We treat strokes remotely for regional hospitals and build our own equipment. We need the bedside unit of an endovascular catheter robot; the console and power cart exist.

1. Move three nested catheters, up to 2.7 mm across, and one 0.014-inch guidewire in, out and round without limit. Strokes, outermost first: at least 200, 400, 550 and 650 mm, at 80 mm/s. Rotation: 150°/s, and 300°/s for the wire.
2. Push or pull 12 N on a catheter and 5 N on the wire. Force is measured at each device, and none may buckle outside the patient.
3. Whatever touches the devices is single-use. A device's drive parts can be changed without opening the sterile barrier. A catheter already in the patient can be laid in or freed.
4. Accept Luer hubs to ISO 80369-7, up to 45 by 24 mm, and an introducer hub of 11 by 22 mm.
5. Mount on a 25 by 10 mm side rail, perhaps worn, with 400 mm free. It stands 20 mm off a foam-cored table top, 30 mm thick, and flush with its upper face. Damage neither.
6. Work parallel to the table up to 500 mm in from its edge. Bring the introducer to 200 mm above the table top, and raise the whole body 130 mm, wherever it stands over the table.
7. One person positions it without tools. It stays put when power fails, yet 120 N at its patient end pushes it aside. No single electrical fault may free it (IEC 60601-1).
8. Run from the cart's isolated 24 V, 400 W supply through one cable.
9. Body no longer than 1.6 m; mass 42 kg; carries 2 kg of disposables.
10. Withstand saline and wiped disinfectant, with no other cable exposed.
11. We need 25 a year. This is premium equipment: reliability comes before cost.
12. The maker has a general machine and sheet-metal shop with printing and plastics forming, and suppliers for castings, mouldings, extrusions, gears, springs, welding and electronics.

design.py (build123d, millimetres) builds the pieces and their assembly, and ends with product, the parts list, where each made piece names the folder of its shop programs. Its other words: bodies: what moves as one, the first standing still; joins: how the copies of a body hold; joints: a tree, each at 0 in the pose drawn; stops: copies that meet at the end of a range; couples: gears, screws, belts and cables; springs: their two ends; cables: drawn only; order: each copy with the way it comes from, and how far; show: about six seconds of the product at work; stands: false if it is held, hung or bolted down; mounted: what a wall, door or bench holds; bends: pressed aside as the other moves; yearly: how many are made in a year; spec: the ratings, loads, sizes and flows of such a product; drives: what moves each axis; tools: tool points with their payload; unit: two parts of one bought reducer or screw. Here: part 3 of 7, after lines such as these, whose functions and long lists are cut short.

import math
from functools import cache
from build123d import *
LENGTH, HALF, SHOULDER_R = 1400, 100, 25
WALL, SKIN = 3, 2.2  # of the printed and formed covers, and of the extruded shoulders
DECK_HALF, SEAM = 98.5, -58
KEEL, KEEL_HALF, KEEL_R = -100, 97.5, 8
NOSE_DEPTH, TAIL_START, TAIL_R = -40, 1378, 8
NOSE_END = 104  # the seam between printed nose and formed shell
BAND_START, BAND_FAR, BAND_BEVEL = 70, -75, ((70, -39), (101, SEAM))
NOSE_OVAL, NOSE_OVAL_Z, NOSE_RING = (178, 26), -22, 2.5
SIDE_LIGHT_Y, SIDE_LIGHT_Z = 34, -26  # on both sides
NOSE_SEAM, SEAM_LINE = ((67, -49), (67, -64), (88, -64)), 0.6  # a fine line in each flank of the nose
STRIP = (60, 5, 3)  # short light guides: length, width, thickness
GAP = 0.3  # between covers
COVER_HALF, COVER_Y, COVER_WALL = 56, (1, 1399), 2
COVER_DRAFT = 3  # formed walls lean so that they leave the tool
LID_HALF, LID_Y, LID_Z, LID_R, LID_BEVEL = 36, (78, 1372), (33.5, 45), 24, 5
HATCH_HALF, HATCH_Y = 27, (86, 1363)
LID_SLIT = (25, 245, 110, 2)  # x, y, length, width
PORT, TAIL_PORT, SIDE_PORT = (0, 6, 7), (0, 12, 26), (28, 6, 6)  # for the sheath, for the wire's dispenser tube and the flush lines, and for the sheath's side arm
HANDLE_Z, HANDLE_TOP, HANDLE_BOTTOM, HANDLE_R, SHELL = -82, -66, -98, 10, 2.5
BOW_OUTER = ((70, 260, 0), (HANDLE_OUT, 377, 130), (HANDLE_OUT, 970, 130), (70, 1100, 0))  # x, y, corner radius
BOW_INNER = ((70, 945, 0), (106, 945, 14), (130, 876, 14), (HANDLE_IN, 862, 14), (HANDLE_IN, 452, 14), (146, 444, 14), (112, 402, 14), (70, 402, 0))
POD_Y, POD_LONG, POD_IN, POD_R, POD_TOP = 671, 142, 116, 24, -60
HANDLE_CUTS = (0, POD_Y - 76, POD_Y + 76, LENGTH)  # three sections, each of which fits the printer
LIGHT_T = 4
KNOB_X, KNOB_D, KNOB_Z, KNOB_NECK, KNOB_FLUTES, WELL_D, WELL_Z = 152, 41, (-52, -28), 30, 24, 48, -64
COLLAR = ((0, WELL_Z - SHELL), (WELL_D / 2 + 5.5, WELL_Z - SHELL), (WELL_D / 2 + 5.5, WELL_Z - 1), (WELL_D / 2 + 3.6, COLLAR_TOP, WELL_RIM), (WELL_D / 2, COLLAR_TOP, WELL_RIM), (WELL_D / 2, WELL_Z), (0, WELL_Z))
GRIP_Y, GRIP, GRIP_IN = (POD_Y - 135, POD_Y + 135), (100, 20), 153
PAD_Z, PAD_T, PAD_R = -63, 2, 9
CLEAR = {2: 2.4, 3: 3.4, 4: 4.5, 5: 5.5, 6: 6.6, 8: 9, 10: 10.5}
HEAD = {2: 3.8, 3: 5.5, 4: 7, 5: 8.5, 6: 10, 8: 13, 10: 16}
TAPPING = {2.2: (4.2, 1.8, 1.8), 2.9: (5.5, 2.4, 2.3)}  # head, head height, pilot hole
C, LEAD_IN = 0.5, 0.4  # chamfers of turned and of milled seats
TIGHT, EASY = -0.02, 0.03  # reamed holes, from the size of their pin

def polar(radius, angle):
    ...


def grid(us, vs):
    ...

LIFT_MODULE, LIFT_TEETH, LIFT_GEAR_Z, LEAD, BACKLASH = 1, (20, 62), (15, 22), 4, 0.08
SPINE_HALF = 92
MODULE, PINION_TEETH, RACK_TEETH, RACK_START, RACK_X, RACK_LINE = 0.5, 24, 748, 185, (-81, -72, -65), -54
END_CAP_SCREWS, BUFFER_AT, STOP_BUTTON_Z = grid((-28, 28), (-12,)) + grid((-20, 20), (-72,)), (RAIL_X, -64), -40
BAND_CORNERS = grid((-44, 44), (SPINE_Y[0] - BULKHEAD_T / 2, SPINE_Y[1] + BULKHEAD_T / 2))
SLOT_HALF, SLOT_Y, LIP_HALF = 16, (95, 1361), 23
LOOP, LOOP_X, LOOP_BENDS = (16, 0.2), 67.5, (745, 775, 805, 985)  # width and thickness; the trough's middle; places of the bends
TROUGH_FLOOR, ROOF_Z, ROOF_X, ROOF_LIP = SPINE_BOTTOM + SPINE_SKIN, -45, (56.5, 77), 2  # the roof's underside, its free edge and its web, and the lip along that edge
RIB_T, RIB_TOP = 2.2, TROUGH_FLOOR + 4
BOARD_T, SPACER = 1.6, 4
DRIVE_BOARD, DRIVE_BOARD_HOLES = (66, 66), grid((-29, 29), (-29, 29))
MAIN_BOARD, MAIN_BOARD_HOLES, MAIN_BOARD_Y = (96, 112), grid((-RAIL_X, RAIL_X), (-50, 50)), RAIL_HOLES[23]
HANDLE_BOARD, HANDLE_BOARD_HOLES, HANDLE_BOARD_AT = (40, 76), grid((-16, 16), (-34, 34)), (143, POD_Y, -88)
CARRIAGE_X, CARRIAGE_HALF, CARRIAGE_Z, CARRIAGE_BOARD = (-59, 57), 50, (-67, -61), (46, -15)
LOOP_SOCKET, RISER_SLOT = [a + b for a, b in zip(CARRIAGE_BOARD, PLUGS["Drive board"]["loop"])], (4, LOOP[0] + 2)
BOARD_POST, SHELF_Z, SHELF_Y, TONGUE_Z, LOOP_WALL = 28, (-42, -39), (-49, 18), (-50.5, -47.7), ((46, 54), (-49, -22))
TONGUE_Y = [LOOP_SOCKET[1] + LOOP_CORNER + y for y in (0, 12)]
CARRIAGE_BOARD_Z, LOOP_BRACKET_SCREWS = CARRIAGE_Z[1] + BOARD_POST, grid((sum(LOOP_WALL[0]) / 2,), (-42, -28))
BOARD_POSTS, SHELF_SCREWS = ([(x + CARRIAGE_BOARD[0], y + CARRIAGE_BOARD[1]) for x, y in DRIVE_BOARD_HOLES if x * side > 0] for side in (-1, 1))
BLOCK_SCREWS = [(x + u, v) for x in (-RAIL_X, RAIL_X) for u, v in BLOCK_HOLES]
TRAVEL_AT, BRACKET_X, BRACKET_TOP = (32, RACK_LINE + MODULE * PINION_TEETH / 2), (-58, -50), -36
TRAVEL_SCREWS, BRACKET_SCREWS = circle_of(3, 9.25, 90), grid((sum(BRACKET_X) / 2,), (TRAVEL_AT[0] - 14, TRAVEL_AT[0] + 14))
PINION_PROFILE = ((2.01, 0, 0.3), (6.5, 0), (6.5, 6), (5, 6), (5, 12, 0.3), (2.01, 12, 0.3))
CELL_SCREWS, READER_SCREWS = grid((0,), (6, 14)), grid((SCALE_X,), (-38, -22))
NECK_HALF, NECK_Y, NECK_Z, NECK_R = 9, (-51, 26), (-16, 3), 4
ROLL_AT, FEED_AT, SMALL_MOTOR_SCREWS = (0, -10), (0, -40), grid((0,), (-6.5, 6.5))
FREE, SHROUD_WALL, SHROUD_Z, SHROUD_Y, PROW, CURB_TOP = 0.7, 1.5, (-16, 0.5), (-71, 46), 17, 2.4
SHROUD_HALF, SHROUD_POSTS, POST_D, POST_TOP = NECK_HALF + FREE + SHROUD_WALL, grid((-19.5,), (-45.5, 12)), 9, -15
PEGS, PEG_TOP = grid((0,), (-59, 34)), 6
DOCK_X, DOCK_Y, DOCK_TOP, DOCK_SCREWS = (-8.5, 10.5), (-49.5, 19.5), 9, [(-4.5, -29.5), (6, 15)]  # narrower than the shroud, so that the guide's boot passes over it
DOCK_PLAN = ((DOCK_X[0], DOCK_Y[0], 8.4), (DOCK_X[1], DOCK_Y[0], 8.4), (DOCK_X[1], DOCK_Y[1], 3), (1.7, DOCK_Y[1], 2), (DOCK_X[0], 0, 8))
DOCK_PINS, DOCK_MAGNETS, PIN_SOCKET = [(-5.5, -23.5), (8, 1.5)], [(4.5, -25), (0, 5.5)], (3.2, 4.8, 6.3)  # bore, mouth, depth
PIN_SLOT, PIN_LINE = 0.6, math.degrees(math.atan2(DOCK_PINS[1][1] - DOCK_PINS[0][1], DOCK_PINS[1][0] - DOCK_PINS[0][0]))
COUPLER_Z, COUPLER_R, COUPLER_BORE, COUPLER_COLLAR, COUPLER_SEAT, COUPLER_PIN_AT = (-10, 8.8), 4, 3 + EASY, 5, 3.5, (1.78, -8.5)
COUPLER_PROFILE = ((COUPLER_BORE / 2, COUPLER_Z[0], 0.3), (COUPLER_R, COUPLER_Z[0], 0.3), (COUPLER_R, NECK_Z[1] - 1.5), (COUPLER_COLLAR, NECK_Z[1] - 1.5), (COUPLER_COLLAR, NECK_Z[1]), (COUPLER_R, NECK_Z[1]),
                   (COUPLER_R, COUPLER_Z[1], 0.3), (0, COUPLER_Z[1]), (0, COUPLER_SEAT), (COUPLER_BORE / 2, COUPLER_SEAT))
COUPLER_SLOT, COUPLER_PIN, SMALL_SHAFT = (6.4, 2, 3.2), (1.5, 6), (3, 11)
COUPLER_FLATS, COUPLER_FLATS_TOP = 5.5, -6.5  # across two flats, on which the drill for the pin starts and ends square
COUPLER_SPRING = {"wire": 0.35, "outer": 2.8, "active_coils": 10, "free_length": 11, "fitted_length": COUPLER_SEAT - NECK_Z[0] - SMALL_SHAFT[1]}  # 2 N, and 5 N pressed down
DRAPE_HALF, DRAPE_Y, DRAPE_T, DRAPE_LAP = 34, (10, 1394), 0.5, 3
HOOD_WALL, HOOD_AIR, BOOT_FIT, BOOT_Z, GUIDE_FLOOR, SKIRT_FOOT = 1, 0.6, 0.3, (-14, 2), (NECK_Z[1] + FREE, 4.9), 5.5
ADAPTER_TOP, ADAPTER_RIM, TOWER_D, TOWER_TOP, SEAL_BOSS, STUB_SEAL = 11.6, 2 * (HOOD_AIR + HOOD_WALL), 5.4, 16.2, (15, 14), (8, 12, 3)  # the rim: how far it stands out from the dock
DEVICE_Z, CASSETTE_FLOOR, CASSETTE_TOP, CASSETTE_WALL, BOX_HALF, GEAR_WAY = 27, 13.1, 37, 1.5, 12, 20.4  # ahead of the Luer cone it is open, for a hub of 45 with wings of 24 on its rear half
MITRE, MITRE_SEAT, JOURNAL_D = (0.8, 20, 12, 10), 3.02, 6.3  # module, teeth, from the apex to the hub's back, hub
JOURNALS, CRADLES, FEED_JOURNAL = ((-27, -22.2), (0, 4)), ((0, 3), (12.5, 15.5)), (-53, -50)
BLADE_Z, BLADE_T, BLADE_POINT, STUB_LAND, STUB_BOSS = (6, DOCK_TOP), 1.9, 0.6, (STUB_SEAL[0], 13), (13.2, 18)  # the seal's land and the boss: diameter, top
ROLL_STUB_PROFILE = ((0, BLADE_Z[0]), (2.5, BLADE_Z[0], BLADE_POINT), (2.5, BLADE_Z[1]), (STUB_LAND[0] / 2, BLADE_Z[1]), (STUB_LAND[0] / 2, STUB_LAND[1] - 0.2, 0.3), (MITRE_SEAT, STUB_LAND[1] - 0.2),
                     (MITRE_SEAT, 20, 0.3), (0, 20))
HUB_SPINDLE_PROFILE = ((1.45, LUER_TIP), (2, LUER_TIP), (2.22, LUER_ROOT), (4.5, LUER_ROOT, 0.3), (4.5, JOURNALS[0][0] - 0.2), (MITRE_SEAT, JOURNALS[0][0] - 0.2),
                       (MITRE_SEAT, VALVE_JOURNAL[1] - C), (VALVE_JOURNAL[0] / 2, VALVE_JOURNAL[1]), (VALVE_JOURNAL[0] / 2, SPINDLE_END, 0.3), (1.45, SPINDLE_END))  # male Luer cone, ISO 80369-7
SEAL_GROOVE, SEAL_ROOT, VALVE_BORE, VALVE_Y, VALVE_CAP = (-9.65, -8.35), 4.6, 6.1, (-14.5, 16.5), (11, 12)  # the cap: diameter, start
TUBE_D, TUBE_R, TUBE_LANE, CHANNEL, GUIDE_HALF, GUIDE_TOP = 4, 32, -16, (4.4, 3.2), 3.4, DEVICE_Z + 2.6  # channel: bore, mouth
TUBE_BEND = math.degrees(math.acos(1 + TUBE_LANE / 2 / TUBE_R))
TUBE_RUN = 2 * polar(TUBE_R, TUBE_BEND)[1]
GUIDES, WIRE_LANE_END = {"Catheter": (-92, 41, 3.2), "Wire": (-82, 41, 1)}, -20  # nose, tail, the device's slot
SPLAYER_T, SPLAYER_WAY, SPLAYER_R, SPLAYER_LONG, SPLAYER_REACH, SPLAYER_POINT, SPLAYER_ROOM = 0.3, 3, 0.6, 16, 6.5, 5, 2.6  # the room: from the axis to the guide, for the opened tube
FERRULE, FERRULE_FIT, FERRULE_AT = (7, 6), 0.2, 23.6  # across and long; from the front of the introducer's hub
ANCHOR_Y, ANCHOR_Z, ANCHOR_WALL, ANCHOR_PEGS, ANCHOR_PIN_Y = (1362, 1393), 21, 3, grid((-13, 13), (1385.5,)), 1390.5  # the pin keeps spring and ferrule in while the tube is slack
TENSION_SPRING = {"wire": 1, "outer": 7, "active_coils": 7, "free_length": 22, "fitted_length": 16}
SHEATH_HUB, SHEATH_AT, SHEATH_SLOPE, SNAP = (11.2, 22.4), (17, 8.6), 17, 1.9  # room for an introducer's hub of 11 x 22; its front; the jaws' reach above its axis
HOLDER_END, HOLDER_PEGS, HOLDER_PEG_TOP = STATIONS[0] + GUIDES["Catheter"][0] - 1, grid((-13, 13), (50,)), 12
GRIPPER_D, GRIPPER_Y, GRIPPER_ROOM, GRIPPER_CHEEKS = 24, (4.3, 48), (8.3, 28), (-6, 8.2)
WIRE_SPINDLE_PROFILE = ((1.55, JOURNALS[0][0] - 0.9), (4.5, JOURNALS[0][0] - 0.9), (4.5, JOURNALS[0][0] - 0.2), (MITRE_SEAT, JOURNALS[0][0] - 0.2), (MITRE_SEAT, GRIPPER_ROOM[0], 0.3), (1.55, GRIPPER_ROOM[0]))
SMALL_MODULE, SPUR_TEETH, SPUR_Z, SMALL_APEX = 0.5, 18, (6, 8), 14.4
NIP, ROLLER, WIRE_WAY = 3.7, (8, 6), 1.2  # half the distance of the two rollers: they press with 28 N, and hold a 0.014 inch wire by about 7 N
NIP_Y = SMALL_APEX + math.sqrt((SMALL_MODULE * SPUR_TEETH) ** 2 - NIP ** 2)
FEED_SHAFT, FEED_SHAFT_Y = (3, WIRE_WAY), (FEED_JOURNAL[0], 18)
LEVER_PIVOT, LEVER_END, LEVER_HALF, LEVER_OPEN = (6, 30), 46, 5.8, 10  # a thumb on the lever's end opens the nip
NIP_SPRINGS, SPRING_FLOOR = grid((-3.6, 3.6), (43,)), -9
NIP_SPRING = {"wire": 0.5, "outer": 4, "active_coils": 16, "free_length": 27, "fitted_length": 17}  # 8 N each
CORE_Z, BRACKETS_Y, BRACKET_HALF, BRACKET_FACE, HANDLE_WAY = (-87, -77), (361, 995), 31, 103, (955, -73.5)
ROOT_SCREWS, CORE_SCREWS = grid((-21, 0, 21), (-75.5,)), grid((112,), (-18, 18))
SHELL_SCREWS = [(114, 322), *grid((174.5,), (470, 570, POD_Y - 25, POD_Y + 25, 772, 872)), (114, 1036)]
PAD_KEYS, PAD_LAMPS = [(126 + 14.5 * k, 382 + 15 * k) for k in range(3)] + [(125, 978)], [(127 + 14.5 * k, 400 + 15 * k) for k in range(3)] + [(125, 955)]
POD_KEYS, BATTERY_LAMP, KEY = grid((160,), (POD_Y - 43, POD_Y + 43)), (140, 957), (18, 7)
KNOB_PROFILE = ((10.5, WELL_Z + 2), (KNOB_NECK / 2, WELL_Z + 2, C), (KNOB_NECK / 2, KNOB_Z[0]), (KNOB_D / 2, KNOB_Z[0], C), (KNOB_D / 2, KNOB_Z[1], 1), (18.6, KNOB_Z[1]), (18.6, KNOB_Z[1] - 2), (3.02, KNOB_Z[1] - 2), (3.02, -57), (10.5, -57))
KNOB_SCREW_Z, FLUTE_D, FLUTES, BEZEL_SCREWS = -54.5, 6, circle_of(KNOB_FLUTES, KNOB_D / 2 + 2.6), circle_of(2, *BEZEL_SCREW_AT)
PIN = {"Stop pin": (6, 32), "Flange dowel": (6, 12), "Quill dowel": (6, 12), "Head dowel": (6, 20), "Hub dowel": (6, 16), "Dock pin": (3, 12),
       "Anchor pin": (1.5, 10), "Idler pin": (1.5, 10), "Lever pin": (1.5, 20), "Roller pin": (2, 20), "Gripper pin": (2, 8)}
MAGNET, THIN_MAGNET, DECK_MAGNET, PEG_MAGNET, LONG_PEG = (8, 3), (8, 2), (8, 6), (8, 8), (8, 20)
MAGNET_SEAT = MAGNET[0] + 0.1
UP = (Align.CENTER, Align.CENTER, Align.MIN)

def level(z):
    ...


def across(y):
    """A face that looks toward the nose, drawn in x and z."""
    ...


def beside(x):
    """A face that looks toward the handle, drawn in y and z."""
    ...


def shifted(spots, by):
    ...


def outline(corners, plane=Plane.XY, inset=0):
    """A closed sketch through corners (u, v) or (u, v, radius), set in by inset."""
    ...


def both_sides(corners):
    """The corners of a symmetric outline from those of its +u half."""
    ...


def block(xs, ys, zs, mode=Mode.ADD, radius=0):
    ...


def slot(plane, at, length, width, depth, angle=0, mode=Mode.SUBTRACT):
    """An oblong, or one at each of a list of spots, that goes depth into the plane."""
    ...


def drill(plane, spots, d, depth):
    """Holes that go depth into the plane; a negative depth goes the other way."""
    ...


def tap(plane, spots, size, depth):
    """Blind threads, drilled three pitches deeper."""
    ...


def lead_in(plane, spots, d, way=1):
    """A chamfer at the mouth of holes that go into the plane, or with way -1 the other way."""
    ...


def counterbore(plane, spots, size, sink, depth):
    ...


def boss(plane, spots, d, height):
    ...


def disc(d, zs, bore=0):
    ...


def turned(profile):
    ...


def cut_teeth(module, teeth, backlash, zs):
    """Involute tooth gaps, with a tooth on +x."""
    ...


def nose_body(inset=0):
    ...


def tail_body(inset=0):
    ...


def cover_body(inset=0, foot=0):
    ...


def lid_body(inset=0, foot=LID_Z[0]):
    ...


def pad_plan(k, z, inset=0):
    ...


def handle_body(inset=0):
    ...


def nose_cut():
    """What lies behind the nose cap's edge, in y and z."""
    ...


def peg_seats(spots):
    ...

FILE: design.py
@cache
def make_nose_cap():
    with BuildPart() as cap:
        add(nose_body())
        add(nose_body(WALL), mode=Mode.SUBTRACT)
        extrude(outline(nose_cut(), beside(0)), 2 * HALF, both=True, mode=Mode.SUBTRACT)
        slot(across(2), (0, NOSE_OVAL_Z), NOSE_OVAL[0] + 4, NOSE_OVAL[1] + 4, 3, mode=Mode.ADD)
        slot(across(0), (0, NOSE_OVAL_Z), NOSE_OVAL[0] + 0.3, NOSE_OVAL[1] + 0.3, 2)
        slot(across(0), (0, NOSE_OVAL_Z), NOSE_OVAL[0] - 14, NOSE_OVAL[1] - 12, 6)
        slot(beside(HALF), (SIDE_LIGHT_Y, SIDE_LIGHT_Z), STRIP[0] + 0.2, STRIP[1] + 0.2, 6)
        slot(beside(-HALF), (SIDE_LIGHT_Y, SIDE_LIGHT_Z), STRIP[0] + 0.2, STRIP[1] + 0.2, -6)
        for side in (1, -1):
            with BuildSketch(beside(side * (HALF - 1.5 * SEAM_LINE))) as seam:
                with BuildLine():
                    FilletPolyline(*NOSE_SEAM, radius=10)
                trace(line_width=SEAM_LINE)
            extrude(seam.sketch, WALL, dir=(side, 0, 0), mode=Mode.SUBTRACT)
        for x, z in END_CAP_SCREWS:  # ribs that carry the screws, from the deck and from the chin
            rib = [(30, -2), (BAND_START - 1, -2), (BAND_START - 1, -4), (NOSE_END, -4), (NOSE_END, z - 5), (70, z - 5)] if z > SEAM else [(55, z + 4), (NOSE_END, z + 4), (NOSE_END, KEEL + 2), (55, z + 2)]
            extrude(outline(rib, beside(x)), 4, both=True)
        drill(across(NOSE_END), END_CAP_SCREWS, TAPPING[2.9][2], -11)
        peg_seats(HOLDER_PEGS)
    return cap.part


@cache
def make_nose_ring():
    with BuildPart() as ring:
        slot(level(2), (0, 0), *NOSE_OVAL, 2, mode=Mode.ADD)
        slot(level(2), (0, 0), NOSE_OVAL[0] - 2 * NOSE_RING - 1, NOSE_OVAL[1] - 2 * NOSE_RING + 1, 2)
    return ring.part


@cache
def make_nose_face():
    with BuildPart() as face:
        slot(level(2), (0, 0), NOSE_OVAL[0] - 2 * NOSE_RING - 1.2, NOSE_OVAL[1] - 2 * NOSE_RING + 0.8, 2, mode=Mode.ADD)
    return face.part


@cache
def make_tail_cap():
    with BuildPart() as cap:
        add(tail_body())
        add(tail_body(WALL), mode=Mode.SUBTRACT)
        boss(across(TAIL_START), END_CAP_SCREWS, 9, TAIL_START - LENGTH + 1)
        drill(across(TAIL_START), END_CAP_SCREWS, TAPPING[2.9][2], 11)
        drill(across(LENGTH), [(0, STOP_BUTTON_Z)], 16.2, -WALL)
        peg_seats(ANCHOR_PEGS)
    return cap.part


@cache
def make_cover():
    with BuildPart() as cover:
        add(cover_body(0, GAP))
        add(cover_body(COVER_WALL, -1), mode=Mode.SUBTRACT)
        block((-HATCH_HALF, HATCH_HALF), HATCH_Y, (25, 40), Mode.SUBTRACT, 6)
        for (middle, width, high), ys in ((PORT, (0, 8)), (TAIL_PORT, (LENGTH - 8, LENGTH))):
            block((middle - width / 2, middle + width / 2), ys, (0, high), Mode.SUBTRACT)
        middle, width, high = SIDE_PORT
        block((-COVER_HALF, 0), (middle - width / 2, middle + width / 2), (0, high), Mode.SUBTRACT)
    return cover.part


@cache
def make_lid():
    with BuildPart() as lid:
        add(lid_body())
        add(lid_body(COVER_WALL, LID_Z[0] - 1), mode=Mode.SUBTRACT)
        slot(level(LID_Z[1]), LID_SLIT[:2], *LID_SLIT[2:], 4, 90)
    return lid.part


@cache
def make_cover_foot():
    """Bonded into the cover; its socket takes a deck magnet or a steel screw head of the band, and its own magnet holds there."""
    wall, lean = COVER_HALF - COVER_WALL - BAND_CORNERS[-1][0], math.tan(math.radians(COVER_DRAFT))
    with BuildPart() as foot:
        extrude(outline([(-7, 0), (wall - 0.1, 0), (wall - 0.1 - lean * 9, 9), (-7, 9)], across(0)), 9, both=True)
        drill(level(0), [(0, 0)], DECK_MAGNET[0] + 0.4, -4)
        drill(level(0), [(0, 0)], MAGNET_SEAT, -4 - MAGNET[1])
    return foot.part


def channel(plane, at):
    """The guide tube snaps into it from above."""
    with BuildSketch(plane) as section:
        with Locations(at):
            Circle(CHANNEL[0] / 2)
            Rectangle(CHANNEL[1], 2 * CHANNEL[0], align=(Align.CENTER, Align.MIN))
    return section.sketch


def peg_sockets(spots, top):
    """Each goes over a peg magnet, and has a seat for its own magnet above it."""
    boss(level(SHROUD_Z[1]), spots, MAGNET_SEAT + 3, top + MAGNET[1] + 1.2 - SHROUD_Z[1])
    drill(level(0), spots, PEG_MAGNET[0] + 0.4, -top)
    drill(level(0), spots, MAGNET_SEAT, -top - MAGNET[1])


def sheath_axis(along=0):
    """y and z on the axis of the introducer's hub, from its front."""
    return shifted([polar(along, SHEATH_SLOPE)], SHEATH_AT)[0]


def holder_way():
    with BuildLine(beside(0)) as way:
        Spline(sheath_axis(FERRULE_AT + FERRULE[1]), (HOLDER_END, DEVICE_Z), tangents=[polar(1, SHEATH_SLOPE), (1, 0)])
    return way.line


@cache
def make_sheath_holder():
    """The introducer's hub snaps in between two shoulders, which take push and pull. The guide tube's ferrule lies in a pocket behind it. All is open from above."""
    (d, long), up, shoulder = SHEATH_HUB, polar(1, SHEATH_SLOPE + 90), FERRULE_AT + FERRULE[1]
    hub = Plane((0, *SHEATH_AT), x_dir=(1, 0, 0), z_dir=(0, *up))
    half, rim = d / 2 + 1.2, [shifted([polar(SNAP, SHEATH_SLOPE + 90)], sheath_axis(along))[0] for along in (-3, shoulder + 4)]
    start, seat = (Plane((0, *sheath_axis(along)), x_dir=(1, 0, 0), z_dir=(0, *polar(-1, SHEATH_SLOPE))) for along in (long, shoulder))
    with BuildPart() as holder:
        block((-19, 19), (HOLDER_PEGS[0][1] - 8, HOLDER_END), (DRAPE_T, DRAPE_T + 2), radius=4)
        extrude(outline([(rim[0][0], DRAPE_T), *rim, (rim[1][0], DRAPE_T)], beside(0)), half, both=True)
        with BuildSketch(beside(0)):
            with BuildLine():
                (y0, z0), above = sheath_axis(shoulder), GUIDE_TOP - DEVICE_Z
                top = Spline((y0, z0 + above), (HOLDER_END, GUIDE_TOP), tangents=[polar(1, SHEATH_SLOPE), (1, 0)])
                Polyline(top @ 1, (HOLDER_END, DRAPE_T), (y0, DRAPE_T), top @ 0)
            make_face()
        extrude(amount=GUIDE_HALF, both=True)
        sweep(channel(seat, (0, 0)), holder_way(), mode=Mode.SUBTRACT)
        drill(start, [(0, 0)], d, -long)
        slot(start.offset(-1.5), (0, d), 2 * d + CHANNEL[0], CHANNEL[0], -2, 90)
        slot(start, (0, d), 2 * d + PORT[1], PORT[1], -long - 5, 90)
        pocket = FERRULE[0] + 2 * FERRULE_FIT
        with Locations(hub), Locations((0, shoulder - (FERRULE[1] + FERRULE_FIT) / 2, -pocket / 2)):
            Box(pocket, FERRULE[1] + FERRULE_FIT, d, align=UP, mode=Mode.SUBTRACT)
        for middle, width in ((C, 1), (long / 2, 8), (long - C, 1)):  # these free the four jaws; the side arm leaves by the middle one
            with Locations(hub), Locations((0, middle, -4.5)):
                Box(2 * half, width, 10, align=UP, mode=Mode.SUBTRACT)
        peg_sockets(HOLDER_PEGS, HOLDER_PEG_TOP)
    return holder.part


@cache
def make_tube_ferrule():
    """It is open on the side of the tube's slit."""
    across_flats, long = FERRULE
    with BuildPart() as ferrule:
        extrude(outline([(*corner, C) for corner in both_sides([(across_flats / 2, side * across_flats / 2) for side in (-1, 1)])], across(0)), -long)
        drill(across(0), [(0, 0)], TUBE_D + 0.1, long)
        block((0, across_flats), (0, long), (-CHANNEL[1] / 2, CHANNEL[1] / 2), Mode.SUBTRACT)
    return ferrule.part


@cache
def make_tube_anchor():
    """The spring stands in a square tunnel, between its front wall and the ferrule. The anchor is drawn back by hand, and dropped on its pegs."""
    (y0, y1), inner = ANCHOR_Y, FERRULE[0] / 2 + FERRULE_FIT
    around = lambda middle, by: (middle - by, middle + by)
    with BuildPart() as anchor:
        block(around(0, inner + HOOD_WALL - TUBE_LANE), (ANCHOR_PEGS[0][1] - 7, y1), (DRAPE_T, DRAPE_T + 3), radius=3)
        extrude(outline([(y0, ANCHOR_Z + inner + HOOD_WALL), (y0, ANCHOR_Z - 8), (y0 + 6, DRAPE_T), (y1 - 3, DRAPE_T), (y1, ANCHOR_Z - 8), (y1, ANCHOR_Z + inner + HOOD_WALL)], beside(TUBE_LANE)), inner + HOOD_WALL, both=True)
        peg_sockets(ANCHOR_PEGS, HOLDER_PEG_TOP)
        block(around(TUBE_LANE, inner), (y0 + ANCHOR_WALL, y1), around(ANCHOR_Z, inner), Mode.SUBTRACT)
        extrude(channel(across(y0), (TUBE_LANE, ANCHOR_Z)), y0 - y1, mode=Mode.SUBTRACT)
        block(around(TUBE_LANE, CHANNEL[1] / 2), ANCHOR_Y, (ANCHOR_Z, GUIDE_TOP), Mode.SUBTRACT)
        drill(beside(0), [(ANCHOR_PIN_Y, ANCHOR_Z)], PIN["Anchor pin"][0] + 0.1, -2 * TUBE_LANE)
    return anchor.part


@cache
def make_drape():
    with BuildPart() as drape:
        extrude(outline(both_sides([(DRAPE_HALF, DRAPE_Y[0], DRAPE_HALF - 4), (DRAPE_HALF, DRAPE_Y[1], 6)])), DRAPE_T)
        block((-SLOT_HALF, SLOT_HALF), SLOT_Y, (0, DRAPE_T), Mode.SUBTRACT, 6)
        drill(level(0), HOLDER_PEGS + ANCHOR_PEGS, LONG_PEG[0], -DRAPE_T)
    return drape.part


# ================================================================ carriages and cassettes
@cache
def make_carriage():
    (z0, z1), thick = CARRIAGE_Z, CARRIAGE_Z[1] - CARRIAGE_Z[0]
    with BuildPart() as carriage:
        block(CARRIAGE_X, (-CARRIAGE_HALF, CARRIAGE_HALF), CARRIAGE_Z, radius=3)
        block((-14, 10), (-CARRIAGE_HALF - 9, -1), CARRIAGE_Z, Mode.SUBTRACT, 6)
        block((-40, 50), (24, 42), CARRIAGE_Z, Mode.SUBTRACT, 6)
        block((24, 43), (-42, -20), CARRIAGE_Z, Mode.SUBTRACT, 6)
        counterbore(level(z1), BLOCK_SCREWS, 3, 3, thick)
        drill(level(z1), CELL_SCREWS + READER_SCREWS, CLEAR[3], thick)
        drill(level(z1), BRACKET_SCREWS + SHROUD_POSTS + BOARD_POSTS + LOOP_BRACKET_SCREWS, 3, thick)
    return carriage.part


@cache
def make_loop_bracket():
    xs, ys = LOOP_WALL
    with BuildPart() as bracket:
        block(xs, ys, (CARRIAGE_Z[1], SHELF_Z[1]), radius=1)
        block((xs[0], SHELF_SCREWS[0][0] + 4), SHELF_Y, SHELF_Z, radius=1)
        block(xs, (ys[0], TONGUE_Y[1]), (TONGUE_Z[0], SHELF_Z[1]), radius=1)
        block((xs[0], LOOP_X + LOOP[0] / 2), TONGUE_Y, TONGUE_Z, radius=1)
        block((xs[1], xs[1] + RISER_SLOT[0]), [LOOP_SOCKET[1] + side * RISER_SLOT[1] / 2 for side in (-1, 1)], SHELF_Z, Mode.SUBTRACT)
        boss(level(SHELF_Z[1]), SHELF_SCREWS, 7, CARRIAGE_BOARD_Z - SHELF_Z[1])
        drill(level(CARRIAGE_BOARD_Z), SHELF_SCREWS, TAPPING[2.9][2], CARRIAGE_BOARD_Z - SHELF_Z[0])
        drill(level(SHELF_Z[1]), LOOP_BRACKET_SCREWS, CLEAR[3], SHELF_Z[1] - CARRIAGE_Z[1])
    return bracket.part


@cache
def make_motor_bracket():
    y, thick = TRAVEL_AT[0], BRACKET_X[1] - BRACKET_X[0]
    with BuildPart() as bracket:
        block(BRACKET_X, (y - 18, y + 18), (CARRIAGE_Z[1], BRACKET_TOP))
        drill(beside(BRACKET_X[1]), [TRAVEL_AT], 14, thick)
        lead_in(beside(BRACKET_X[1]), [TRAVEL_AT], 14)
        drill(beside(BRACKET_X[1]), shifted(TRAVEL_SCREWS, TRAVEL_AT), CLEAR[2], thick)
        drill(level(BRACKET_TOP), BRACKET_SCREWS, CLEAR[3], BRACKET_TOP - CARRIAGE_Z[1])
    return bracket.part


@cache
def make_travel_pinion():
    with BuildPart() as pinion:
        turned(PINION_PROFILE)
        cut_teeth(MODULE, PINION_TEETH, BACKLASH / 2, (0, 6))
        drill(beside(5), [(0, 9)], 3, 5)
    return pinion.part


@cache
def make_drive_neck():
    top, high = level(NECK_Z[1]), NECK_Z[1] - NECK_Z[0]
    with BuildPart() as neck:
        block((-NECK_HALF, NECK_HALF), NECK_Y, NECK_Z, radius=NECK_R)
        slot(top, [ROLL_AT, FEED_AT], 19, 2 * COUPLER_COLLAR + 1, high - 3, 90)
        drill(top, [ROLL_AT, FEED_AT], 7, high)
        lead_in(level(NECK_Z[0]), [ROLL_AT, FEED_AT], 7, -1)
        drill(top, shifted(SMALL_MOTOR_SCREWS, ROLL_AT) + shifted(SMALL_MOTOR_SCREWS, FEED_AT), CLEAR[2], high)
        counterbore(top, CELL_SCREWS, 3, high - 7, high)
        tap(top, DOCK_SCREWS, 3, 7)
    return neck.part


def shroud_plan(z, by=0, y=0):
    """With by, the boot round it."""
    corners = both_sides([(0.8, y + SHROUD_Y[0]), (SHROUD_HALF, y + SHROUD_Y[0] + PROW, 10), (SHROUD_HALF, y + SHROUD_Y[1] - PROW, 10), (0.8, y + SHROUD_Y[1])])
    return outline(corners, level(z), -by)


def round_the_neck(by, zs, mode=Mode.ADD):
    block((-NECK_HALF - by, NECK_HALF + by), (NECK_Y[0] - by, NECK_Y[1] + by), zs, mode, NECK_R + by)


@cache
def make_neck_shroud():
    """Its curb reaches up under the dock, so that no liquid runs down the neck."""
    with BuildPart() as shroud:
        extrude(shroud_plan(SHROUD_Z[0]), SHROUD_Z[1] - SHROUD_Z[0])
        round_the_neck(FREE + SHROUD_WALL, (SHROUD_Z[1], CURB_TOP))
        boss(level(CARRIAGE_Z[1]), SHROUD_POSTS, POST_D, POST_TOP - CARRIAGE_Z[1])
        for x, y in SHROUD_POSTS:
            block((x, -NECK_HALF - FREE), (y - POST_D / 2, y + POST_D / 2), (POST_TOP - 6, POST_TOP))
        round_the_neck(FREE, (SHROUD_Z[0], CURB_TOP), Mode.SUBTRACT)
        drill(level(POST_TOP), SHROUD_POSTS, CLEAR[3], POST_TOP - CARRIAGE_Z[1])
        drill(level(SHROUD_Z[1]), PEGS, MAGNET_SEAT, SHROUD_Z[1] + PEG_MAGNET[1] - PEG_TOP)
    return shroud.part


@cache
def make_dock():
    top, thick = level(DOCK_TOP), DOCK_TOP - NECK_Z[1]
    with BuildPart() as dock:
        extrude(outline(DOCK_PLAN, level(NECK_Z[1])), thick)
        drill(top, [ROLL_AT, FEED_AT], 12, 4.5)
        lead_in(top, [ROLL_AT, FEED_AT], 12)
        drill(top, [ROLL_AT, FEED_AT], 2 * COUPLER_R + C, thick)
        counterbore(top, DOCK_SCREWS, 3, 3.2, thick)
        drill(top, DOCK_PINS, 3 + TIGHT, thick)
        drill(top, DOCK_MAGNETS, MAGNET_SEAT, 3)
    return dock.part


@cache
def make_coupler():
    """Its slot is blind, so the seal runs on an unbroken land."""
    length, width, depth = COUPLER_SLOT
    with BuildPart() as coupler:
        turned(COUPLER_PROFILE)
        slot(level(COUPLER_Z[1]), (0, 0), length, width, depth)
        chamfer(coupler.faces().sort_by(Axis.Z)[-1].inner_wires()[0].edges(), 0.3)
        for side in (1, -1):
            block((-COUPLER_R, COUPLER_R), sorted((side * COUPLER_FLATS / 2, side * COUPLER_COLLAR)), (COUPLER_Z[0], COUPLER_FLATS_TOP), Mode.SUBTRACT)
        drill(across(-COUPLER_FLATS / 2), [COUPLER_PIN_AT], COUPLER_PIN[0], COUPLER_FLATS)
    return coupler.part


def spring(sizes):
    return make_ring(sizes["outer"] - 2 * sizes["wire"], sizes["outer"], sizes["fitted_length"])


@cache
def make_coupler_spring():
    return spring(COUPLER_SPRING)


@cache
def make_nip_spring():
    return spring(NIP_SPRING)


@cache
def make_tension_spring():
    return spring(TENSION_SPRING)


@cache
def make_roll_stub():
    """Its pointed blade lies in the coupler's slot."""
    (z0, z1), half = BLADE_Z, BLADE_T / 2
    with BuildPart() as stub:
        turned(ROLL_STUB_PROFILE)
        for side in (1, -1):
            flank = [(side * y, z) for y, z in ((half - BLADE_POINT, z0), (half, z0 + BLADE_POINT), (half, z1), (3, z1), (3, z0))]
            extrude(outline(flank, beside(0)), 3, both=True, mode=Mode.SUBTRACT)
    return stub.part


@cache
def make_hub_spindle():
    with BuildPart() as spindle:
        turned(HUB_SPINDLE_PROFILE)
        with BuildPart(mode=Mode.SUBTRACT):
            disc(8, SEAL_GROOVE, SEAL_ROOT)
    return spindle.part


@cache
def make_wire_spindle():
    with BuildPart() as spindle:
        turned(WIRE_SPINDLE_PROFILE)
    return spindle.part

@cache
def make_feed_shaft():
    return make_ring(FEED_SHAFT[1], FEED_SHAFT[0], FEED_SHAFT_Y[1] - FEED_SHAFT_Y[0])


@cache
def make_wire_gripper():
    """It carries the feed gears, the rollers and the nip lever."""
    r, (front, rear), (low, high) = GRIPPER_D / 2, GRIPPER_ROOM, GRIPPER_CHEEKS
    stop = LEVER_PIVOT[0] - (LEVER_END - LEVER_PIVOT[1]) * math.sin(math.radians(LEVER_OPEN))
    with BuildPart() as gripper:
        disc(GRIPPER_D, GRIPPER_Y, WIRE_WAY)
        drill(level(GRIPPER_Y[0]), [(0, 0)], 2 * MITRE_SEAT + 0.16, GRIPPER_Y[0] - front)
        block((-r, r), (low, high), GRIPPER_ROOM, Mode.SUBTRACT)
        boss(across(low), [(-NIP, NIP_Y)], ROLLER[0] - 1, low + ROLLER[1] / 2 + 0.2)
        block((stop, r), (low, -low), (rear, GRIPPER_Y[1]), Mode.SUBTRACT)
        drill(beside(stop), NIP_SPRINGS, NIP_SPRING["outer"] + 0.4, stop - SPRING_FLOOR)
        drill(across(-r), [(-NIP, NIP_Y)], PIN["Roller pin"][0] + 0.2, 2 * r)
        drill(across(-r), [LEVER_PIVOT], PIN["Lever pin"][0] + 0.1, 2 * r)
        drill(across(high), [(0, SMALL_APEX)], PIN["Gripper pin"][0] + 0.1, r - high)
        for z, way in ((rear, 1), (GRIPPER_Y[1], -1)):  # funnels for the wire
            with Locations(level(z) if way > 0 else Plane((0, 0, z), z_dir=(0, 0, -1))):
                Cone(2.5, WIRE_WAY / 2, 2.5, align=UP, mode=Mode.SUBTRACT)
    return gripper.part


@cache
def make_nip_lever():
    (x, z), back = LEVER_PIVOT, 10.5
    with BuildPart() as lever:
        extrude(outline([(NIP - 2.2, NIP_Y - 2.2, 2), (x + 1, NIP_Y - 2.2, 2), (back, z - 2, 4), (back, LEVER_END, 1), (x, LEVER_END), (x, z + 5), (x - 2.4, z + 1), (x - 2.4, z - 3), (NIP - 2.2, NIP_Y + 2)], across(0)), LEVER_HALF, both=True)
        block((0, back), (-ROLLER[1] / 2 - 0.2, ROLLER[1] / 2 + 0.2), (NIP_Y - 3, NIP_Y + ROLLER[0] / 2 + C), Mode.SUBTRACT)
        drill(across(-LEVER_HALF), [(NIP, NIP_Y)], PIN["Idler pin"][0] + 0.1, 2 * LEVER_HALF)
        drill(across(-LEVER_HALF), [LEVER_PIVOT], PIN["Lever pin"][0] + 0.2, 2 * LEVER_HALF)
        seat = SPRING_FLOOR + NIP_SPRING["fitted_length"]
        for y, at in NIP_SPRINGS:
            slot(beside(x), (y + math.copysign(1, y), at), NIP_SPRING["outer"] + 2.4, NIP_SPRING["outer"] + 0.4, x - seat)
    return lever.part


def cassette_bearers(wire):
    """Cross walls of the gear box: from y, to y, width of the seat for feed shaft, spindle or valve."""
    return [(*FEED_JOURNAL, FEED_SHAFT[0] + 0.25), *[(*ys, JOURNAL_D) for ys in JOURNALS]] if wire else [(*JOURNALS[0], JOURNAL_D), (*CRADLES[0], 9.2)]


def gear_box_plan(wire, z, inset=0):
    bearers = cassette_bearers(wire)
    return outline(both_sides([(BOX_HALF, bearers[0][0], BOX_HALF - C if wire else 2), (BOX_HALF, bearers[-1][1], 4)]), level(z), inset)


def adapter(wire):
    drives, (bore, mouth, deep), (_, seat, high) = [ROLL_AT] + [FEED_AT] * wire, PIN_SOCKET, STUB_SEAL
    with BuildPart() as cap:
        extrude(outline(DOCK_PLAN, level(SKIRT_FOOT), -ADAPTER_RIM), ADAPTER_TOP - SKIRT_FOOT)
        extrude(outline(DOCK_PLAN, level(SKIRT_FOOT), HOOD_WALL - ADAPTER_RIM), DOCK_TOP - SKIRT_FOOT, mode=Mode.SUBTRACT)
        boss(level(ADAPTER_TOP), DOCK_PINS, TOWER_D, TOWER_TOP - ADAPTER_TOP)
        chamfer(cap.edges().group_by(Axis.Z)[-1], C)
        drill(level(DOCK_TOP), DOCK_PINS[:1], bore, -deep)
        slot(level(DOCK_TOP), DOCK_PINS[1], bore + PIN_SLOT, bore, -deep, PIN_LINE)
        with Locations(level(DOCK_TOP)), Locations(*DOCK_PINS):
            Cone(mouth / 2, bore / 2, 1.5, align=UP, mode=Mode.SUBTRACT)
        drill(level(DOCK_TOP), DOCK_MAGNETS, MAGNET_SEAT, -MAGNET[1])  # the bond round each magnet seals its hole
        for d, top in (SEAL_BOSS, STUB_BOSS):  # stub and gear hub both run in it
            boss(level(ADAPTER_TOP), drives, d, top - ADAPTER_TOP)
        drill(level(STUB_BOSS[1]), drives, MITRE[3] + 0.3, STUB_BOSS[1] - DEVICE_Z + MITRE[2])
        drill(level(STUB_BOSS[1]), drives, JOURNAL_D, STUB_BOSS[1] - DOCK_TOP)
        drill(level(DOCK_TOP), drives, STUB_LAND[0] + 0.6, DOCK_TOP - STUB_LAND[1])
        drill(level(DOCK_TOP), drives, seat + 0.1, -high - C)
        lead_in(level(DOCK_TOP), drives, seat + 0.1, -1)
    return cap.part


@cache
def make_catheter_adapter():
    return adapter(False)


@cache
def make_wire_adapter():
    return adapter(True)


def cassette(wire):
    """It drops over the adapter's gears and towers, and can be changed without opening the barrier."""
    floor, bore, magnet_top = level(ADAPTER_TOP), TOWER_D + 0.3, DOCK_TOP + MAGNET[1] + THIN_MAGNET[1] - ADAPTER_TOP
    with BuildPart() as tray:
        extrude(outline(DOCK_PLAN, floor, -ADAPTER_RIM), CASSETTE_FLOOR - ADAPTER_TOP)
        extrude(gear_box_plan(wire, ADAPTER_TOP), CASSETTE_TOP - ADAPTER_TOP)
        extrude(gear_box_plan(wire, CASSETTE_FLOOR, CASSETTE_WALL), CASSETTE_TOP - CASSETTE_FLOOR, mode=Mode.SUBTRACT)
        for y0, y1, width in cassette_bearers(wire):
            block((-width / 2 - 2.4, width / 2 + 2.4), (y0, y1), (ADAPTER_TOP, CASSETTE_TOP))
            slot(across(y0), (0, DEVICE_Z + 10), 20 + width, width, y1 - y0, 90)
        if not wire:  # a saddle under the valve's cap
            block((-3.5, 3.5), CRADLES[1], (CASSETTE_FLOOR, DEVICE_Z - 3.5))
            drill(across(CRADLES[1][0]), [(0, DEVICE_Z)], VALVE_CAP[0] + 0.2, CRADLES[1][1] - CRADLES[1][0])
        boss(floor, DOCK_MAGNETS, MAGNET_SEAT + 2, magnet_top + 0.8)
        drill(floor, DOCK_MAGNETS, MAGNET_SEAT, -magnet_top)
        drill(floor, DOCK_MAGNETS, MAGNET_SEAT + 0.5, THIN_MAGNET[1] - magnet_top)
        boss(floor, DOCK_PINS[:1], bore + 2, TOWER_TOP - 0.4 - ADAPTER_TOP)
        slot(floor, DOCK_PINS[1], bore + 2 + PIN_SLOT, bore + 2, ADAPTER_TOP - TOWER_TOP + 0.4, PIN_LINE, Mode.ADD)
        drill(floor, DOCK_PINS[:1], bore, ADAPTER_TOP - TOWER_TOP - 0.4)
        slot(floor, DOCK_PINS[1], bore + PIN_SLOT, bore, ADAPTER_TOP - TOWER_TOP - 0.4, PIN_LINE)
        lead_in(floor, DOCK_PINS[:1], bore, -1)
        lead_in(floor, DOCK_PINS[1:], bore + PIN_SLOT, -1)
        drill(floor, [ROLL_AT] + [FEED_AT] * wire, GEAR_WAY, ADAPTER_TOP + 5 - DEVICE_Z)
    return tray.part


def cassette_lid(wire):
    with BuildPart() as lid:
        extrude(gear_box_plan(wire, CASSETTE_TOP), CASSETTE_WALL)
        for y0, y1, width in cassette_bearers(wire):
            block((0.2 - width / 2, width / 2 - 0.2), (y0, y1), (DEVICE_Z + width / 4, CASSETTE_TOP))
            drill(across(y0), [(0, DEVICE_Z)], width, y1 - y0)
    return lid.part


@cache
def make_catheter_cassette():
    return cassette(False)


@cache
def make_wire_cassette():
    return cassette(True)


@cache
def make_catheter_cassette_lid():
    return cassette_lid(False)


@cache
def make_wire_cassette_lid():
    return cassette_lid(True)


def tube_way(kind):
    """Where the guide tube's bends begin and end: x, y, heading from y. Behind the wire's cassette it stays in its lane."""
    nose, tail, _ = GUIDES[kind]
    way = [(0, nose, 0), (TUBE_LANE / 2, nose + TUBE_RUN / 2, TUBE_BEND), (TUBE_LANE, nose + TUBE_RUN, 0)]
    return way + ([(TUBE_LANE, WIRE_LANE_END, 0)] if kind == "Wire" else [(TUBE_LANE, tail - TUBE_RUN, 0), (TUBE_LANE / 2, tail - TUBE_RUN / 2, -TUBE_BEND), (0, tail, 0)])


def splayer_ends(kind):
    """Where each splayer's point lies, and the way that it runs from there."""
    nose, tail, _ = GUIDES[kind]
    return [(nose, 1)] + [(tail, -1)] * (kind == "Catheter")


@cache
def make_splayer():
    """A trough that stands in the tube's bore. Its legs hold the slit open, and the device runs inside it, untouched, while the tube bends away."""
    inner, outer = SPLAYER_WAY / 2, SPLAYER_WAY / 2 + SPLAYER_T
    trough = lambda half, radius: outline([(-half, -half, radius), (SPLAYER_REACH, -half), (SPLAYER_REACH, half), (-half, half, radius)], across(0))
    with BuildPart() as splayer:
        extrude(trough(outer, SPLAYER_R + SPLAYER_T), -SPLAYER_LONG)
        extrude(trough(inner, SPLAYER_R), -SPLAYER_LONG, mode=Mode.SUBTRACT)
        extrude(outline([(SPLAYER_REACH - SPLAYER_POINT, 0), (SPLAYER_REACH, 0), (SPLAYER_REACH, SPLAYER_POINT)]), outer, both=True, mode=Mode.SUBTRACT)
    return splayer.part


def tube_guide(kind):
    """Its floor roofs the gap in the lips ahead of its boot."""
    (nose, tail, gap), way, (floor, floor_top) = GUIDES[kind], tube_way(kind), GUIDE_FLOOR
    spans, curb = [sorted((y, y + run * SPLAYER_LONG)) for y, run in splayer_ends(kind)], FREE + SHROUD_WALL + BOOT_FIT
    with BuildLine() as path:
        for (x0, y0, heading), (x1, y1, _) in zip(way, way[1:]):
            if x0 == x1:
                Line((x0, y0), (x1, y1))
            else:
                TangentArc((x0, y0), (x1, y1), tangent=polar(1, 90 + heading))
    with BuildPart() as guide:
        block((TUBE_LANE - GUIDE_HALF - C, GUIDE_HALF - TUBE_LANE + C), (nose, tail), GUIDE_FLOOR, radius=3)
        sweep(outline(both_sides([(GUIDE_HALF, floor), (GUIDE_HALF, GUIDE_TOP)]), across(nose)), path.line)
        if kind == "Wire":  # walls beside the wire, up to its cassette
            block((-GUIDE_HALF, GUIDE_HALF), (spans[0][1], FEED_JOURNAL[0] - 1), (floor, GUIDE_TOP))
        extrude(shroud_plan(BOOT_Z[0], BOOT_FIT + HOOD_WALL), BOOT_Z[1] - BOOT_Z[0])
        round_the_neck(curb + HOOD_WALL, (BOOT_Z[1], floor))
        extrude(outline(DOCK_PLAN, level(floor_top), -HOOD_AIR - HOOD_WALL), DOCK_TOP - HOOD_AIR - floor_top)
        for ys in spans:  # a ledge for the splayer's lower leg, and room for the opened tube
            block((-SPLAYER_ROOM, SPLAYER_REACH + C), ys, (floor, DEVICE_Z - SPLAYER_WAY / 2 - SPLAYER_T))
            block((-SPLAYER_ROOM, SPLAYER_ROOM), ys, (DEVICE_Z - SPLAYER_ROOM, GUIDE_TOP), Mode.SUBTRACT)
            block((SPLAYER_ROOM, SPLAYER_REACH), ys, (DEVICE_Z - SPLAYER_WAY / 2 - SPLAYER_T, GUIDE_TOP), Mode.SUBTRACT)
        peg_sockets(PEGS, PEG_TOP)
        extrude(shroud_plan(BOOT_Z[0], BOOT_FIT), SHROUD_Z[1] - BOOT_Z[0], mode=Mode.SUBTRACT)
        round_the_neck(curb, (SHROUD_Z[1], floor), Mode.SUBTRACT)
        extrude(outline(DOCK_PLAN, level(floor), -HOOD_AIR), DOCK_TOP - floor, mode=Mode.SUBTRACT)
        sweep(channel(across(nose), (0, DEVICE_Z)), path.line, mode=Mode.SUBTRACT)
        slot(across(nose), (0, DEVICE_Z + 5), 10 + gap, gap, tail - nose, 90)
    return guide.part


@cache
def make_catheter_tube_guide():
    return tube_guide("Catheter")


@cache
def make_wire_tube_guide():
    return tube_guide("Wire")


# ================================================================ handle
@cache
def make_handle_bracket():
    with BuildPart() as bracket:
        extrude(outline([(SPINE_HALF, -95), (120, -95), (120, CORE_Z[0]), (BRACKET_FACE, CORE_Z[0]), (BRACKET_FACE, -69), (SPINE_HALF, -69)], across(0)), BRACKET_HALF, both=True)
        counterbore(beside(BRACKET_FACE), ROOT_SCREWS, 6, 6.2, BRACKET_FACE - SPINE_HALF)
        drill(level(CORE_Z[0]), CORE_SCREWS, 5, 8)
    return bracket.part


@cache
def make_handle_core():
    with BuildPart() as core:
        extrude(outline(BOW_OUTER + BOW_INNER, level(CORE_Z[0]), 5.8), CORE_Z[1] - CORE_Z[0])
        block((0, BRACKET_FACE + 0.5), (0, LENGTH), CORE_Z, Mode.SUBTRACT)
        drill(level(CORE_Z[1]), [s for y in BRACKETS_Y for s in shifted(CORE_SCREWS, (0, y))], CLEAR[5], 10)
        drill(level(CORE_Z[1]), SHELL_SCREWS, CLEAR[3], 10)
    return core.part


def light_plan(z, grow=0):
    """The light guide's place along the outside of the bow."""
    bow = (*BOW_OUTER, (0, BOW_OUTER[-1][1]), (0, BOW_OUTER[0][1]))
    with BuildSketch(level(z)) as plan:
        add(outline(bow, inset=-grow))
        add(outline(bow, inset=LIGHT_T + grow), mode=Mode.SUBTRACT)
        Rectangle(106 - grow, LENGTH, align=(Align.MIN, Align.MIN), mode=Mode.SUBTRACT)
    return plan.sketch


@cache
def make_handle_light():
    with BuildPart() as light:
        extrude(light_plan(HANDLE_Z - LIGHT_T / 2), LIGHT_T)
    return light.part


@cache
def handle_shells():
    """The hollow handle with its bosses and openings, before it is parted."""
    with BuildPart() as shells:
        add(handle_body())
        add(handle_body(SHELL), mode=Mode.SUBTRACT)
        extrude(light_plan(HANDLE_Z - LIGHT_T / 2, 0.2), LIGHT_T, mode=Mode.SUBTRACT)
        boss(level(CORE_Z[1]), SHELL_SCREWS, 7, HANDLE_TOP - 1.2 - CORE_Z[1])
        boss(level(CORE_Z[1]), SHELL_SCREWS[3:5], 7, POD_TOP - 2.6 - CORE_Z[1])
        boss(level(CORE_Z[0]), SHELL_SCREWS, 9, HANDLE_BOTTOM + 1.2 - CORE_Z[0])
        drill(level(CORE_Z[1]), SHELL_SCREWS, TAPPING[2.9][2], -8)
        counterbore(level(HANDLE_BOTTOM), SHELL_SCREWS, 3, -8, HANDLE_BOTTOM - CORE_Z[0])
        for k in (0, 1):
            extrude(pad_plan(k, PAD_Z - PAD_T, -0.15), PAD_T + 1, mode=Mode.SUBTRACT)
        slot(level(PAD_Z), PAD_KEYS + [BATTERY_LAMP], KEY[0] + 1, KEY[1] + 1, 9, 90)
        drill(level(PAD_Z), PAD_LAMPS, 6, 9)
        drill(level(POD_TOP), [(KNOB_X, POD_Y)], WELL_D + 1, POD_TOP - WELL_Z)
        revolve(outline(COLLAR, Plane((KNOB_X, POD_Y, 0), x_dir=(-1, 0, 0), z_dir=(0, 1, 0))), Axis((KNOB_X, POD_Y, 0), (0, 0, 1)))
        drill(level(POD_TOP), [(KNOB_X, POD_Y)], 10.3, 8)
        boss(level(WELL_Z - SHELL), shifted(BEZEL_SCREWS, (KNOB_X, POD_Y)), 5.5, -4)
        drill(level(WELL_Z), shifted(BEZEL_SCREWS, (KNOB_X, POD_Y)), TAPPING[2.2][2], SHELL + 4)
        slot(level(POD_TOP), POD_KEYS, KEY[0] + 3.4, KEY[1] + 3.4, POD_TOP - PAD_Z, 90)
        slot(level(POD_TOP), POD_KEYS, KEY[0] + 0.3, KEY[1] + 0.3, 9, 90)
        posts = shifted(HANDLE_BOARD_HOLES, HANDLE_BOARD_AT)
        boss(level(HANDLE_BOARD_AT[2]), posts, 5.5, HANDLE_BOTTOM + 2 - HANDLE_BOARD_AT[2])
        drill(level(HANDLE_BOARD_AT[2]), posts, TAPPING[2.2][2], 6.5)
        drill(beside(GRIP_IN), grid(GRIP_Y, (HANDLE_Z,)), 5, -SHELL)
    return shells.part


def handle_shell(section, side):
    with BuildPart() as shell:
        add(handle_shells())
        block((0, 2 * HALF), HANDLE_CUTS[section:section + 2], sorted((HANDLE_Z, HANDLE_Z + side * 30)), Mode.INTERSECT)
    return shell.part


@cache
def make_front_upper_shell():
    return handle_shell(0, 1)


@cache
def make_front_lower_shell():
    return handle_shell(0, -1)


@cache
def make_pod_upper_shell():
    return handle_shell(1, 1)


@cache
def make_pod_lower_shell():
    return handle_shell(1, -1)


@cache
def make_rear_upper_shell():
    return handle_shell(2, 1)


@cache
def make_rear_lower_shell():
    return handle_shell(2, -1)


def keypad(k, keys, lamps):
    with BuildPart() as pad:
        extrude(pad_plan(k, PAD_Z - PAD_T), PAD_T)
        slot(level(PAD_Z), keys, KEY[0] + 0.2, KEY[1] + 0.2, PAD_T, 90)
        drill(level(PAD_Z), lamps, 5.2, PAD_T)
    return pad.part


@cache
def make_front_keypad():
    return keypad(0, PAD_KEYS[:3], PAD_LAMPS[:3])


@cache
def make_rear_keypad():
    return keypad(1, [PAD_KEYS[3], BATTERY_LAMP], PAD_LAMPS[3:])


@cache
def make_knob():
    with BuildPart() as knob:
        turned(KNOB_PROFILE)
        drill(level(KNOB_Z[1]), FLUTES, FLUTE_D, KNOB_Z[1] - KNOB_Z[0])
        drill(beside(KNOB_NECK / 2), [(0, KNOB_SCREW_Z)], 3, KNOB_NECK / 2)
    return knob.part


@cache
def make_knob_cap():
    with BuildPart() as cap:
        disc(37, (0, 2))
    return cap.part


@cache
def make_knob_bezel():
    with BuildPart() as bezel:
        disc(WELL_D - 1, (0, 1), 10.3)
        drill(level(1), BEZEL_SCREWS, CLEAR[2], 1)
    return bezel.part


# ================================================================ boards
def board(size, holes, d):
    with BuildPart() as bare:
        block((-size[0] / 2, size[0] / 2), (-size[1] / 2, size[1] / 2), (0, BOARD_T), radius=2)
        drill(level(BOARD_T), holes, d, BOARD_T)
    return bare.part


@cache
def make_drive_board():
    return board(DRIVE_BOARD, DRIVE_BOARD_HOLES, 3.2)


@cache
def make_main_board():
    return board(MAIN_BOARD, MAIN_BOARD_HOLES, 3.2)


@cache
def make_handle_board():
    return board(HANDLE_BOARD, HANDLE_BOARD_HOLES, 2.7)


# ================================================================ bought parts, to their catalogue sizes
def hex_socket(z, across_flats, depth):
    with BuildSketch(level(z)) as socket:
        RegularPolygon(across_flats / 2, 6, major_radius=False)
    extrude(socket.sketch, -depth, mode=Mode.SUBTRACT)


@cache
def make_cap_screw(size, length):
    with BuildPart() as screw:
        turned(((0, -length), (size / 2, -length, size / 10), (size / 2, 0), (HEAD[size] / 2, 0), (HEAD[size] / 2, size, size / 10), (0, size)))
        hex_socket(size, {2: 1.5, 3: 2.5, 4: 3, 5: 4, 6: 5, 8: 6, 10: 8}[size], size / 2)
    return screw.part


@cache
def make_button_screw(size, length):
    with BuildPart() as screw:
        turned(((0, -length), (size / 2, -length, size / 10), (size / 2, 0), (0.95 * size, 0), (0.95 * size, 0.1 * size), (0.75 * size, 0.38 * size), (0.4 * size, 0.55 * size), (0, 0.55 * size)))
        hex_socket(0.55 * size, {3: 2, 4: 2.5}[size], size / 3)
    return screw.part


@cache
def make_tapping_screw(size, length):
    head, high, _ = TAPPING[size]
    with BuildPart() as screw:
        turned(((0, -length), (size / 10, -length), (size / 2, 0.8 * size - length), (size / 2, 0), (head / 2, 0), (head / 2, high, high / 3), (0, high)))
    return screw.part


@cache
def make_set_screw(size, length):
    with BuildPart() as screw:
        turned(((0, -length), (size / 2, -length, size / 8), (size / 2, 0), (0, 0)))
        hex_socket(0, size / 2, size / 2)
    return screw.part


@cache
def make_pin(d, length):
    with BuildPart() as pin:
        turned(((0, 0), (d / 2, 0, d / 15), (d / 2, length, d / 15), (0, length)))
    return pin.part


@cache
def make_ring(bore, d, high):
    """Bearing rings, bushes, spacers and rollers."""
    with BuildPart() as ring:
        disc(d, (0, high), bore)
    return ring.part


@cache
def make_grommet(bore, d, long):
    """Its collar lies on z = 0."""
    with BuildPart() as grommet:
        turned(((bore / 2, 1, 0.4), (d / 2 + 1.5, 1), (d / 2 + 1.5, 0), (d / 2 - 0.05, 0), (d / 2 - 0.05, -long, 0.3), (bore / 2, -long, 0.3)))
    return grommet.part


@cache
def make_sleeve(bore, hole, long):
    return make_ring(bore, hole - 0.1, long)


@cache
def make_loop_clip():
    """It lies across the trough's ribs."""
    half, high, ys = LOOP[0] / 2, RIB_TOP - TROUGH_FLOOR, (0, 20)
    with BuildPart() as clip:
        block((-half - GAP - RIB_T, half + GAP + RIB_T), ys, (high, high + 1.5))
        block((-half, half), ys, (1.2, high))
    return clip.part


@cache
def make_lock_nut(size, across_flats, threaded, high):
    with BuildPart() as nut:
        with BuildSketch():
            RegularPolygon(across_flats / 2, 6, major_radius=False)
        extrude(amount=threaded)
        turned(((0, threaded), (0.47 * across_flats, threaded), (0.47 * across_flats, high, size / 9), (0, high)))
        drill(level(0), [(0, 0)], size, -high)
    return nut.part


@cache
def make_thin_nut(size, across_flats):
    with BuildPart() as nut:
        with BuildSketch():
            RegularPolygon(across_flats / 2, 6, major_radius=False)
            Circle(size / 2, mode=Mode.SUBTRACT)
        extrude(amount=size / 2)
    return nut.part


@cache
def make_wheel_key():
    with BuildPart() as key:
        slot(level(3), (0, 0), 7, 3, 3, 90, Mode.ADD)
    return key.part


@cache
def make_lip_seal(bore, d, high):
    with BuildPart() as seal:
        lip, case = bore / 2, d / 2
        turned(((lip, 0), (lip + (case - lip) / 4, 0), (lip + (case - lip) / 3, 0.7 * high), (case - (case - lip) / 4, 0.7 * high), (case - (case - lip) / 4, 0), (case, 0), (case, high), (lip + 0.3, high), (lip, high / 3)))
    return seal.part


@cache
def make_bar(width, length, high):
    """LED tape, magnetic scale, square keys and other plain strips."""
    with BuildPart() as bar:
        Box(width, length, high, align=UP)
    return bar.part
